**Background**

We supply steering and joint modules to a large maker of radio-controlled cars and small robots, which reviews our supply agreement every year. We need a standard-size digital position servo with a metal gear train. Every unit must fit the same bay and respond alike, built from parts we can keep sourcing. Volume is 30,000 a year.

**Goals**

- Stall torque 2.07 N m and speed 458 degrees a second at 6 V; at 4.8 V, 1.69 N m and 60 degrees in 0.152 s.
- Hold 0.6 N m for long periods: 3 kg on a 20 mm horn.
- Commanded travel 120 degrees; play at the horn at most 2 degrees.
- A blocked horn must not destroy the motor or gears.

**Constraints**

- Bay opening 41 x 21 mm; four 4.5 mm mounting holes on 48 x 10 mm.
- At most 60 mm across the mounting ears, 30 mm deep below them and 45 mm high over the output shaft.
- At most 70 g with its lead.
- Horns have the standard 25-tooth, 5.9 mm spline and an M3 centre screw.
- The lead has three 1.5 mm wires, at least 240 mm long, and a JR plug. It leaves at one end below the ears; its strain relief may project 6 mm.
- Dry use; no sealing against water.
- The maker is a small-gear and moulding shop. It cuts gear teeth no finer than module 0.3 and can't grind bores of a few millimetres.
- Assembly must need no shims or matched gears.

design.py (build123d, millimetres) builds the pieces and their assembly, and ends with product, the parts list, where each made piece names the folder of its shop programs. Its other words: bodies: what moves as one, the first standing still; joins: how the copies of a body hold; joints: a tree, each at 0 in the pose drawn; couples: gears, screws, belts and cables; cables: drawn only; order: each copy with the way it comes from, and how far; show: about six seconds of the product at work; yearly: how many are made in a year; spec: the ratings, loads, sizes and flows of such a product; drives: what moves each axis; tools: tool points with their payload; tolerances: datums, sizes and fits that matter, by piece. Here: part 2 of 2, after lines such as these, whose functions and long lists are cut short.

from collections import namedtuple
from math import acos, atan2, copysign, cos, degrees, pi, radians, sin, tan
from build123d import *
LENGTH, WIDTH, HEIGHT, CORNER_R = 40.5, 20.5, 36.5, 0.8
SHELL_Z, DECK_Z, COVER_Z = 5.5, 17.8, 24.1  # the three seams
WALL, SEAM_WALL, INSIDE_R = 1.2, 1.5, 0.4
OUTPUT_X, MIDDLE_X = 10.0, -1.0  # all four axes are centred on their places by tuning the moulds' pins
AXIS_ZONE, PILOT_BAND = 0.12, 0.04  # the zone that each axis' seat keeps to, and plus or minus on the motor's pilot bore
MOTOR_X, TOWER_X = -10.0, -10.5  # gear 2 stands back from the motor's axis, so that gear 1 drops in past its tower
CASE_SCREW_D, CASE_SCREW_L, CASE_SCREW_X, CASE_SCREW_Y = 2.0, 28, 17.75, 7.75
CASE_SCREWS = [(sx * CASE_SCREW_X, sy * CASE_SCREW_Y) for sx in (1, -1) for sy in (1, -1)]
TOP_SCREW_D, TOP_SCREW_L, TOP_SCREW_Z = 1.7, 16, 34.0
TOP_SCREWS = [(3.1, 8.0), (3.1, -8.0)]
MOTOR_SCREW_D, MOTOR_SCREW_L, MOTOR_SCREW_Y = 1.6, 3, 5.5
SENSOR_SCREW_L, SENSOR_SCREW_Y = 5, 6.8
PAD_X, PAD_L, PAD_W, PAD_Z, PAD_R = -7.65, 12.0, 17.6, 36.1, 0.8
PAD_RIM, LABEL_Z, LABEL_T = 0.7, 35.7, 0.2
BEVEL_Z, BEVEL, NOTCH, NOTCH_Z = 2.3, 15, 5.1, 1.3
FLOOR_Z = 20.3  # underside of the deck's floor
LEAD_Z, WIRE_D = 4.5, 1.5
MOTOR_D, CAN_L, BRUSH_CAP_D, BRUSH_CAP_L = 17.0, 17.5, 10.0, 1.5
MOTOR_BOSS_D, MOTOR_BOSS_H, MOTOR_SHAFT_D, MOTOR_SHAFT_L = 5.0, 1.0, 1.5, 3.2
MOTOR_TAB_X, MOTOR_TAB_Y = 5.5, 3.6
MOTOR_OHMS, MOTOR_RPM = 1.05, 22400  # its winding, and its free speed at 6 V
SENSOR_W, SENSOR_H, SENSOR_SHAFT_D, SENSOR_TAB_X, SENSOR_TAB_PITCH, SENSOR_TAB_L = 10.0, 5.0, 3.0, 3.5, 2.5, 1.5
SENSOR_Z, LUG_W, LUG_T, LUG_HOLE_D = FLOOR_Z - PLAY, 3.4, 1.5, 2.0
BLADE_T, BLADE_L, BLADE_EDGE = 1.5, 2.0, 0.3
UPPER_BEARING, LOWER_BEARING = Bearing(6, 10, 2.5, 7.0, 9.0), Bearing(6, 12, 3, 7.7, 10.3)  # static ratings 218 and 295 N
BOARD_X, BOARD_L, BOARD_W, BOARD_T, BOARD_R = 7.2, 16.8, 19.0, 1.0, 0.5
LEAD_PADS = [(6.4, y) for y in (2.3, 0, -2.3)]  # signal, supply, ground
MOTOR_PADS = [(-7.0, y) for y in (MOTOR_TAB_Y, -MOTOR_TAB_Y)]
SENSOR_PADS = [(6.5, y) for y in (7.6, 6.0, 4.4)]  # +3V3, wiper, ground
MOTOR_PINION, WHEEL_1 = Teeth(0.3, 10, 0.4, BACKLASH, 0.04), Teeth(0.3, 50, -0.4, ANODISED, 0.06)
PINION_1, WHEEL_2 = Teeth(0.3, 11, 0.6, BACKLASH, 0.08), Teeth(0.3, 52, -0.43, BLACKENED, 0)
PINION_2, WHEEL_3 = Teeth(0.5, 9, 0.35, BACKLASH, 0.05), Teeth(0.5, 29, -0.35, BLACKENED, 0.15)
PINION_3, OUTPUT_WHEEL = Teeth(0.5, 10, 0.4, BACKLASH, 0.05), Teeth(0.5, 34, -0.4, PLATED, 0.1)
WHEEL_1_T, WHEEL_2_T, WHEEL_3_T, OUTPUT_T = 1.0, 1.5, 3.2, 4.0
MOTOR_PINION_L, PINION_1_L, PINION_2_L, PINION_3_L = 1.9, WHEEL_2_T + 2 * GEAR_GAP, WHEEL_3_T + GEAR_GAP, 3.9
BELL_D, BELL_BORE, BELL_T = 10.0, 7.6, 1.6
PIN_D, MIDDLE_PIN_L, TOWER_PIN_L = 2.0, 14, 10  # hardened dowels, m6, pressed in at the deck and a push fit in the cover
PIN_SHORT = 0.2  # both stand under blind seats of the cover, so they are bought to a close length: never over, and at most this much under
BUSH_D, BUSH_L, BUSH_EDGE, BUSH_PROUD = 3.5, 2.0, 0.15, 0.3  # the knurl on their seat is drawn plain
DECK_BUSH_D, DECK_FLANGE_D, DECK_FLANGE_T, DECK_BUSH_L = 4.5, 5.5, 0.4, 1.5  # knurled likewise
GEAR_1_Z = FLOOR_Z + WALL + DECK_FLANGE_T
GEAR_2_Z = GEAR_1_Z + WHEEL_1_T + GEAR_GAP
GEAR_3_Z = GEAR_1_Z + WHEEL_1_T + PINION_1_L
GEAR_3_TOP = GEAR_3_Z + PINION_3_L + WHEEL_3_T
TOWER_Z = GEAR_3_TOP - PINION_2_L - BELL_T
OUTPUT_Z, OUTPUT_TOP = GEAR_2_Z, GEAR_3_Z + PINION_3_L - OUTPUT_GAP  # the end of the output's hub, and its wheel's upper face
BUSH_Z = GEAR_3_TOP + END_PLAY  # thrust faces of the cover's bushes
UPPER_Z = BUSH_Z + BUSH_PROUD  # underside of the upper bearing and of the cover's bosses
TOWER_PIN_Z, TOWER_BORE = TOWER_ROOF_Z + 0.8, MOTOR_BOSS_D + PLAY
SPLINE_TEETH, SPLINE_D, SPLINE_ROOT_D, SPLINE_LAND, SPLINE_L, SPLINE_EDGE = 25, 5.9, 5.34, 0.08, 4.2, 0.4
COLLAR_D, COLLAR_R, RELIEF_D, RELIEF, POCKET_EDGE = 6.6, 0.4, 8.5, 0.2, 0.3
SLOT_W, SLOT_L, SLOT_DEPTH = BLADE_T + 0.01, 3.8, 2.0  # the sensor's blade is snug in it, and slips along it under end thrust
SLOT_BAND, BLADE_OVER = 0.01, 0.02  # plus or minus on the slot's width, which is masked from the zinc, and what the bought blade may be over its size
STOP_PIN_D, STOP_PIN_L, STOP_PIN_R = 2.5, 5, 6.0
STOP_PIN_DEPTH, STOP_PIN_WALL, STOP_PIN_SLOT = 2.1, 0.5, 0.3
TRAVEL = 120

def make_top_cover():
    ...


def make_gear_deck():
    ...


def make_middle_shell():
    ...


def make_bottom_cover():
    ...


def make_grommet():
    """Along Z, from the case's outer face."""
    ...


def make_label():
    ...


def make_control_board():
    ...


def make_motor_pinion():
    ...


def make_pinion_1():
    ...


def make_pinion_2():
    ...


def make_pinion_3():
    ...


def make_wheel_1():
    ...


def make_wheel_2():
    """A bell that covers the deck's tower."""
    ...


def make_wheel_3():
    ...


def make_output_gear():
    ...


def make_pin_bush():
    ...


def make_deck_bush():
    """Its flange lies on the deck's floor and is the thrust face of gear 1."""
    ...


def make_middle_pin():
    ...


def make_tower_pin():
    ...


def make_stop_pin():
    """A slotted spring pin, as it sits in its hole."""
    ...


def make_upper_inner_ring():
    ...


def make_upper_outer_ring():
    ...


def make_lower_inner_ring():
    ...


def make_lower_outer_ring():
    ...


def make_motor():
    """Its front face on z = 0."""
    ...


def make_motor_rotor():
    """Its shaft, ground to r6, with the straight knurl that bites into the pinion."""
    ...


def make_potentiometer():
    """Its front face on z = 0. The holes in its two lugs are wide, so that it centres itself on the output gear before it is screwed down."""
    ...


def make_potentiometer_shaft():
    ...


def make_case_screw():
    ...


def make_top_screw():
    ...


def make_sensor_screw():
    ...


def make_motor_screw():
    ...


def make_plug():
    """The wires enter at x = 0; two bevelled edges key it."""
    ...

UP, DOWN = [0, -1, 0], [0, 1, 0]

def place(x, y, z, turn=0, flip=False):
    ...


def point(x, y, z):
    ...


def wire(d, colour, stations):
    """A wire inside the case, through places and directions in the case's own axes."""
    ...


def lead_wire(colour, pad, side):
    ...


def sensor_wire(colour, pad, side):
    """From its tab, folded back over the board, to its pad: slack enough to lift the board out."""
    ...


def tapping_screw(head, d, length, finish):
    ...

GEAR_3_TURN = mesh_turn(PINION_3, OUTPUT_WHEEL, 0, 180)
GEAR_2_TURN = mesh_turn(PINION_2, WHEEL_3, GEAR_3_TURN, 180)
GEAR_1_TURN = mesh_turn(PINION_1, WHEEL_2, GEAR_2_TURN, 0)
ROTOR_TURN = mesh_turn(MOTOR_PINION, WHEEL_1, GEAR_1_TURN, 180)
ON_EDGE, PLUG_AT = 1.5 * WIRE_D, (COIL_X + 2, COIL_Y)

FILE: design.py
if __name__ == "__main__":
    bush, case_screw, top_screw, sensor_screw, motor_screw = make_pin_bush(), make_case_screw(), make_top_screw(), make_sensor_screw(), make_motor_screw()
    assembly = Compound(children=[
        place(0, 0, 0) * make_gear_deck(),  # Gear deck-1
        place(0, 0, 0) * make_top_cover(),  # Top cover-1
        place(0, 0, SHELL_Z) * make_middle_shell(),  # Middle shell-1
        place(0, 0, 0) * make_bottom_cover(),  # Bottom cover-1
        place(LENGTH / 2, 0, LEAD_Z) * Rot(0, 90, 0) * make_grommet(),  # Grommet-1
        place(PAD_X, 0, LABEL_Z) * make_label(),  # Label-1
        place(BOARD_X, 0, SHELL_Z) * make_control_board(),  # Control board-1
        place(MOTOR_X, 0, FLOOR_Z) * make_motor(),  # Motor-1
        place(MOTOR_X, 0, FLOOR_Z) * make_motor_rotor(),  # Motor rotor-1
        place(MOTOR_X, 0, FLOOR_Z + MOTOR_SHAFT_L - MOTOR_PINION_L, ROTOR_TURN) * make_motor_pinion(),  # Motor pinion-1
        place(MIDDLE_X, 0, GEAR_1_Z, GEAR_1_TURN) * make_wheel_1(),  # Wheel 1-1
        place(MIDDLE_X, 0, GEAR_1_Z, GEAR_1_TURN) * make_pinion_1(),  # Pinion 1-1
        place(TOWER_X, 0, GEAR_2_Z, GEAR_2_TURN) * make_wheel_2(),  # Wheel 2-1
        place(TOWER_X, 0, TOWER_Z, GEAR_2_TURN) * make_pinion_2(),  # Pinion 2-1
        place(MIDDLE_X, 0, GEAR_3_TOP, GEAR_3_TURN, flip=True) * make_wheel_3(),  # Wheel 3-1
        place(MIDDLE_X, 0, GEAR_3_TOP, GEAR_3_TURN, flip=True) * make_pinion_3(),  # Pinion 3-1
        place(OUTPUT_X, 0, OUTPUT_Z) * make_output_gear(),  # Output gear-1
        place(OUTPUT_X + STOP_PIN_R, 0, OUTPUT_TOP - STOP_PIN_DEPTH) * make_stop_pin(),  # Stop pin-1
        place(OUTPUT_X, 0, UPPER_Z) * make_upper_inner_ring(),  # Upper inner ring-1
        place(OUTPUT_X, 0, UPPER_Z) * make_upper_outer_ring(),  # Upper outer ring-1
        place(OUTPUT_X, 0, OUTPUT_Z) * make_lower_inner_ring(),  # Lower inner ring-1
        place(OUTPUT_X, 0, OUTPUT_Z) * make_lower_outer_ring(),  # Lower outer ring-1
        *[place(x, 0, BUSH_Z + BUSH_L, flip=True) * bush for x in (MIDDLE_X, TOWER_X)],  # Pin bush
        place(MIDDLE_X, 0, GEAR_1_Z - DECK_BUSH_L) * make_deck_bush(),  # Deck bush-1
        place(MIDDLE_X, 0, GEAR_1_Z - DECK_BUSH_L) * make_middle_pin(),  # Middle pin-1
        place(TOWER_X, 0, TOWER_PIN_Z) * make_tower_pin(),  # Tower pin-1
        place(OUTPUT_X, 0, SENSOR_Z) * make_potentiometer(),  # Potentiometer-1
        place(OUTPUT_X, 0, SENSOR_Z) * make_potentiometer_shaft(),  # Potentiometer shaft-1
        *[place(OUTPUT_X, side * SENSOR_SCREW_Y, SENSOR_Z - SENSOR_H, flip=True) * sensor_screw for side in (1, -1)],  # Sensor screw
        *[place(MOTOR_X, side * MOTOR_SCREW_Y, FLOOR_Z + WALL) * motor_screw for side in (1, -1)],  # Motor screw
        *[place(x, y, NOTCH_Z, flip=True) * case_screw for x, y in CASE_SCREWS],  # Case screw
        *[place(x, y, TOP_SCREW_Z, 10) * top_screw for x, y in TOP_SCREWS],  # Top screw
        Location((*PLUG_AT, 0), (0, 0, 180)) * make_plug(),  # Plug-1
    ])

BLACK, GEAR_GREY = "#38393d plastic", "#6b6a66 anodised aluminium"
MOTOR = f"coreless DC motor 17 x 19, 6 V 1.5 A rated, {MOTOR_OHMS} ohm, {6 / MOTOR_OHMS:.1f} A at stall, {MOTOR_RPM} rpm, knurled shaft"
SENSOR = f"servo potentiometer 10 x 10 with two screw lugs, 5 kohm, blade {BLADE_T} +{BLADE_OVER}/0"
UPPER, LOWER = "ball bearing MR106 open 6 x 10 x 2.5", "ball bearing MR126 open 6 x 12 x 3"
STALL_TORQUE = 2.07
SEAM_SPOT, PILOT_SPOT = [0, WIDTH / 2 - WALL, COVER_Z], [MOTOR_X, 0, FLOOR_Z + MOTOR_BOSS_H]

product = {
    "name": "JX PDI-digital metal gear servo",
    "yearly": 30000,
    "pieces": {
        "Top cover": {"folder": "top_cover", "material": "PA6-GF30", "finish": BLACK},
        "Gear deck": {"folder": "gear_deck", "material": "PA6-GF30", "finish": BLACK},
        "Bottom cover": {"folder": "bottom_cover", "material": "PA6-GF30", "finish": BLACK},
        "Middle shell": {"folder": "middle_shell", "material": "aluminium 6063-T6", "finish": "#f0283c anodised aluminium"},
        "Grommet": {"folder": "grommet", "material": "rubber EPDM", "finish": "black rubber"},
        "Label": {"folder": "label", "material": "PET", "finish": "white plastic"},  # printed with a warning that the case gets hot
        "Control board": {"folder": "control_board", "material": "FR4"},
        "Motor pinion": {"folder": "motor_pinion", "material": "brass C360", "finish": "brass"},
        "Wheel 1": {"folder": "wheel_1", "material": "aluminium 7075-T6", "finish": GEAR_GREY},
        "Wheel 2": {"folder": "wheel_2", "material": "alloy steel 42CrMo4", "finish": "blackened steel"},  # hardened, as is wheel 3
        "Wheel 3": {"folder": "wheel_3", "material": "alloy steel 42CrMo4", "finish": "blackened steel"},
        "Pinion 1": {"folder": "pinion_1", "material": "alloy steel 42CrMo4", "finish": "blackened steel"},
        "Pinion 2": {"folder": "pinion_2", "material": "alloy steel 42CrMo4", "finish": "blackened steel"},
        "Pinion 3": {"folder": "pinion_3", "material": "alloy steel 42CrMo4", "finish": "blackened steel"},  # hardened to a yield of at least 1,300 MPa
        "Output gear": {"folder": "output_gear", "material": "case-hardening steel 16MnCr5", "finish": "zinc steel"},
        "Pin bush": {"folder": "pin_bush", "material": "brass C360", "finish": "brass"},
        "Deck bush": {"folder": "deck_bush", "material": "brass C360", "finish": "brass"},
        "Middle pin": {"bought": f"hardened ground dowel pin ISO 8734 {PIN_D:g} x {MIDDLE_PIN_L}, length 0/-{PIN_SHORT}", "material": "bearing steel 100Cr6", "finish": "steel"},
        "Tower pin": {"bought": f"hardened ground dowel pin ISO 8734 {PIN_D:g} x {TOWER_PIN_L}, length 0/-{PIN_SHORT}", "material": "bearing steel 100Cr6", "finish": "steel"},
        "Stop pin": {"bought": f"slotted spring pin ISO 8752 {STOP_PIN_D:g} x {STOP_PIN_L}", "material": "spring steel", "finish": "steel"},
        "Upper inner ring": {"bought": UPPER, "material": "bearing steel 100Cr6", "finish": "steel", "grams": 0.18},
        "Upper outer ring": {"bought": UPPER, "material": "bearing steel 100Cr6", "finish": "steel", "grams": 0.38},
        "Lower inner ring": {"bought": LOWER, "material": "bearing steel 100Cr6", "finish": "steel", "grams": 0.4},
        "Lower outer ring": {"bought": LOWER, "material": "bearing steel 100Cr6", "finish": "steel", "grams": 0.85},
        "Motor": {"bought": MOTOR, "material": "steel", "finish": "nickel", "grams": 20.7,
                  "threads": [{"male": False, "d": MOTOR_SCREW_D, "pitch": 0.35, "from": [0, side * MOTOR_SCREW_Y, 0], "to": [0, side * MOTOR_SCREW_Y, -MOTOR_SCREW_L]} for side in (1, -1)]},
        "Motor rotor": {"bought": MOTOR, "material": "steel", "finish": "steel", "grams": 0.3},
        "Potentiometer": {"bought": SENSOR, "material": "PBT-GF30", "finish": "black plastic", "grams": 0.9},
        "Potentiometer shaft": {"bought": SENSOR, "material": "acetal (POM)", "finish": "black plastic", "grams": 0.2},
        "Case screw": tapping_screw("small pan", CASE_SCREW_D, CASE_SCREW_L, "blackened steel"),
        "Top screw": tapping_screw("small pan", TOP_SCREW_D, TOP_SCREW_L, "blackened steel"),
        "Sensor screw": tapping_screw("small pan", TOP_SCREW_D, SENSOR_SCREW_L, "nickel"),
        "Motor screw": {"bought": f"ISO7045 M{MOTOR_SCREW_D}x{MOTOR_SCREW_L}"},  # bought with a thread-locking patch
        "Plug": {"bought": "JR servo plug 6 V DC 3 A, 5 A peak, 3 sockets at 2.54, keyed", "material": "PA6", "finish": "black plastic", "grams": 0.5},
    },
    "bodies": {
        "case": [],
        "output": ["Output gear-1", "Stop pin-1", "Upper inner ring-1", "Lower outer ring-1", "Potentiometer shaft-1"],
        "gear 3": ["Wheel 3-1", "Pinion 3-1"],
        "gear 2": ["Wheel 2-1", "Pinion 2-1"],
        "gear 1": ["Wheel 1-1", "Pinion 1-1"],
        "rotor": ["Motor rotor-1", "Motor pinion-1"],
    },
    "joins": [
        *[[f"Pinion {n}-1", f"Wheel {n}-1", "press"] for n in (1, 2, 3)],
        ["Motor pinion-1", "Motor rotor-1", "press"],  # the shaft's knurl carries the torque
        ["Stop pin-1", "Output gear-1", "press"],
        ["Lower outer ring-1", "Output gear-1", "press"],
        ["Deck bush-1", "Gear deck-1", "press"],
        ["Middle pin-1", "Deck bush-1", "press"],
        ["Tower pin-1", "Gear deck-1", "press"],
        ["Pin bush-1", "Top cover-1", "press"],
        ["Pin bush-2", "Top cover-1", "press"],
        ["Label-1", "Top cover-1", "glue"],  # by its own adhesive back
    ],
    "joints": [
        # The output's range is the controller's. Turned by hand it goes on to STOP_ANGLE each way, where its pin meets the cover
        {"name": "output", "type": "hinge", "on": "case", "moves": "output", "at": point(OUTPUT_X, 0, UPPER_Z), "axis": UP, "range": [-TRAVEL / 2, TRAVEL / 2]},
        {"name": "gear 3", "type": "hinge", "on": "case", "moves": "gear 3", "at": point(MIDDLE_X, 0, GEAR_3_Z + PINION_3_L), "axis": UP},
        {"name": "gear 2", "type": "hinge", "on": "case", "moves": "gear 2", "at": point(TOWER_X, 0, TOWER_Z + BELL_T), "axis": UP},
        {"name": "gear 1", "type": "hinge", "on": "case", "moves": "gear 1", "at": point(MIDDLE_X, 0, GEAR_1_Z + WHEEL_1_T), "axis": UP},
        {"name": "rotor", "type": "hinge", "on": "case", "moves": "rotor", "at": point(MOTOR_X, 0, FLOOR_Z), "axis": UP},
    ],
    "couples": [
        {"follows": "gear 3", "drive": "output", "ratio": -OUTPUT_WHEEL.count / PINION_3.count, "between": ["Pinion 3-1", "Output gear-1"]},
        {"follows": "gear 2", "drive": "gear 3", "ratio": -WHEEL_3.count / PINION_2.count, "between": ["Pinion 2-1", "Wheel 3-1"]},
        {"follows": "gear 1", "drive": "gear 2", "ratio": -WHEEL_2.count / PINION_1.count, "between": ["Pinion 1-1", "Wheel 2-1"]},
        {"follows": "rotor", "drive": "gear 1", "ratio": -WHEEL_1.count / MOTOR_PINION.count, "between": ["Motor pinion-1", "Wheel 1-1"]},
    ],
    # The motor is wound for the servo's ratings at both ends of its supply: 2.07 N m and 0.131 s for 60 degrees at 6 V, 1.69 N m and 0.152 s at 4.8 V.
    # Behind lead, plug and bridge, 0.10 ohm together, it would stall at 5.2 A at 6 V: U1 reads the supply and caps it at 5 A.
    # Turning against the rated 0.6 N m takes 1.5 A, and its heat leaves by the shell.
    # U1's program guards the motor: when the wiper has stood still for 2 s it falls back to the rated 30% of duty if it is above that,
    # then eases the duty to the least that keeps the wiper there, and gives some back as soon as it moves.
    # It lowers the duty for moves too while its on-chip thermometer reads over 70 C, but never below what holds the load. U1 is bought programmed
    "drives": [{"joint": "output", "by": ["Motor-1", "Motor rotor-1"], "rated": 0.6, "peak": STALL_TORQUE, "speed": 458, "brake": False}],
    "tools": [{"on": "Output gear-1", "at": point(OUTPUT_X, 0, HEIGHT + SPLINE_L), "payload_kg": 3}],
    # Rails: +6V, 4.8 to 6 V and up to 5 A at stall, from the receiver by the red and brown wires, 0.33 mm2 each, to J1; +3V3, 10 mA, from regulator U2.
    # Motor: bridge Q1 to Q4, at most 0.02 ohm each, by the red and black wires from M1. Potentiometer: +3V3, ground and U1's analogue input, by three wires from RV1.
    # Command pulse: the orange wire, by J1 to U1. There is no brake, fan or stop button: cutting the supply stops it.
    "cables": [
        *[lead_wire(colour, pad, side) for colour, pad, side in zip(("#ff9a3c", "#e0141e", "#5a2a26"), LEAD_PADS, (1, 0, -1))],
        *[wire(1.0, colour, [((MOTOR_X + MOTOR_TAB_X + 0.15, y, FLOOR_Z - CAN_L - 0.8), (1, 0, 0)), ((BOARD_X + x, y, SHELL_Z), (0, 0, 1))])
          for colour, (x, y) in zip(("red", "black"), MOTOR_PADS)],
        *[sensor_wire(colour, pad, side) for colour, pad, side in zip(("red", "white", "black"), SENSOR_PADS, (-1, 0, 1))],
    ],
    "order": [
        {"group": "motor", "steps": [{"put": ["Motor-1", "Motor rotor-1"]}, {"put": ["Motor pinion-1"], "from": UP, "travel": 6}]},
        {"group": "gear 1", "steps": [{"put": ["Wheel 1-1"]}, {"put": ["Pinion 1-1"], "from": UP, "travel": 5}]},
        {"group": "gear 2", "steps": [{"put": ["Wheel 2-1"]}, {"put": ["Pinion 2-1"], "from": UP, "travel": 5}]},
        {"group": "gear 3", "steps": [{"put": ["Wheel 3-1"]}, {"put": ["Pinion 3-1"], "from": DOWN, "travel": 5}]},
        {"group": "output", "steps": [{"put": ["Output gear-1"]}, {"put": ["Stop pin-1"], "from": UP, "travel": 15},
                                      {"put": ["Lower outer ring-1", "Lower inner ring-1"], "from": DOWN, "travel": 5}]},
        {"group": "cover", "steps": [{"put": ["Top cover-1"]}, {"put": ["Pin bush-1", "Pin bush-2"], "from": DOWN, "travel": 15}]},
        {"group": "deck", "steps": [{"put": ["Gear deck-1"]}, {"put": ["Deck bush-1"], "from": UP, "travel": 10},
                                    {"put": ["Middle pin-1", "Tower pin-1"], "from": UP, "travel": 15}]},
        # The motor stands in a nest. The gear side is built on it straight from above, and is closed by the top screws.
        {"put": ["@motor"]},
        {"put": ["@deck"], "from": UP, "travel": 15},
        {"put": ["Motor screw-1", "Motor screw-2"], "from": UP, "travel": 18},
        {"put": ["@gear 1"], "from": UP, "travel": 15},
        {"put": ["@gear 2"], "from": UP, "travel": 15},
        {"put": ["@output"], "from": UP, "travel": 15},  # at neutral: its stop pin points to the lead's end
        {"put": ["@gear 3"], "from": UP, "travel": 20},  # teeth, pins and bearings are then greased; the grease isn't drawn
        {"put": ["Upper inner ring-1", "Upper outer ring-1"], "from": UP, "travel": 12},
        {"put": ["@cover"], "from": UP, "travel": 20},
        {"put": ["Top screw-1", "Top screw-2"], "from": UP, "travel": 25},
        {"put": ["Label-1"], "from": UP, "travel": 8},
        # It is turned over once, and rests on its ears. The sensor is set to half its resistance; the journal's bore leads its blade into the slot.
        {"put": ["Potentiometer-1", "Potentiometer shaft-1"], "from": DOWN, "travel": 30},
        {"put": ["Sensor screw-1", "Sensor screw-2"], "from": DOWN, "travel": 22},
        {"put": ["Middle shell-1"], "from": DOWN, "travel": 20},
        {"put": ["Control board-1"], "from": DOWN, "travel": 15},
        {"put": ["Grommet-1"], "from": DOWN, "travel": 10},  # it comes threaded on the lead, which is soldered to the board
        {"put": ["Bottom cover-1"], "from": DOWN, "travel": 10},
        {"put": [f"Case screw-{n}" for n in (1, 2, 3, 4)], "from": DOWN, "travel": 32},
        {"put": ["Plug-1"], "from": [0, 0, 1], "travel": 10},
    ],
    "show": [{"move": {"output": TRAVEL / 2}, "seconds": 1.2}, {"move": {"output": -TRAVEL / 2}, "seconds": 2},
             {"move": {"output": TRAVEL / 4}, "seconds": 1.6}, {"move": {"output": 0}, "seconds": 1.2}],
    # The seats that set the gears' centres are measured from the seam and the middle pin's bush. The wheels are hobbed on an arbor in their sockets.
    # The sensor's slot keeps one width from round end to round end, and is gauged with pins, go and no-go.
    "tolerances": {
        "Gear deck": {"datums": [SEAM_SPOT, [MIDDLE_X, 0, FLOOR_Z + WALL / 2], PILOT_SPOT],
                      "features": [{"at": PILOT_SPOT, "size": [-PILOT_BAND, PILOT_BAND], "position": AXIS_ZONE},
                                   {"at": [TOWER_X, 0, TOWER_Z - 1], "position": AXIS_ZONE},
                                   {"at": [OUTPUT_X + LOWER_BEARING.bore / 2, 0, OUTPUT_Z + 1], "position": AXIS_ZONE}]},
        "Top cover": {"datums": [SEAM_SPOT, *[[x, 0, UPPER_Z + 1] for x in (MIDDLE_X, TOWER_X)]],
                      "features": [{"at": [x, 0, UPPER_Z + 1], "position": AXIS_ZONE} for x in (TOWER_X, OUTPUT_X + UPPER_BEARING.outer / 2)]},
        "Output gear": {"features": [{"at": [side * SLOT_L / 2, 0, LOWER_BEARING.width + RELIEF + SLOT_DEPTH / 2], "size": [-SLOT_BAND, SLOT_BAND]} for side in (1, -1)]},
    },
    "spec": {"grams": 65, "volts": 6, "loads": [{"joint": "output", "newton_metres": STALL_TORQUE}],
             "mates": [["Output gear-1", "M3"]]},
}
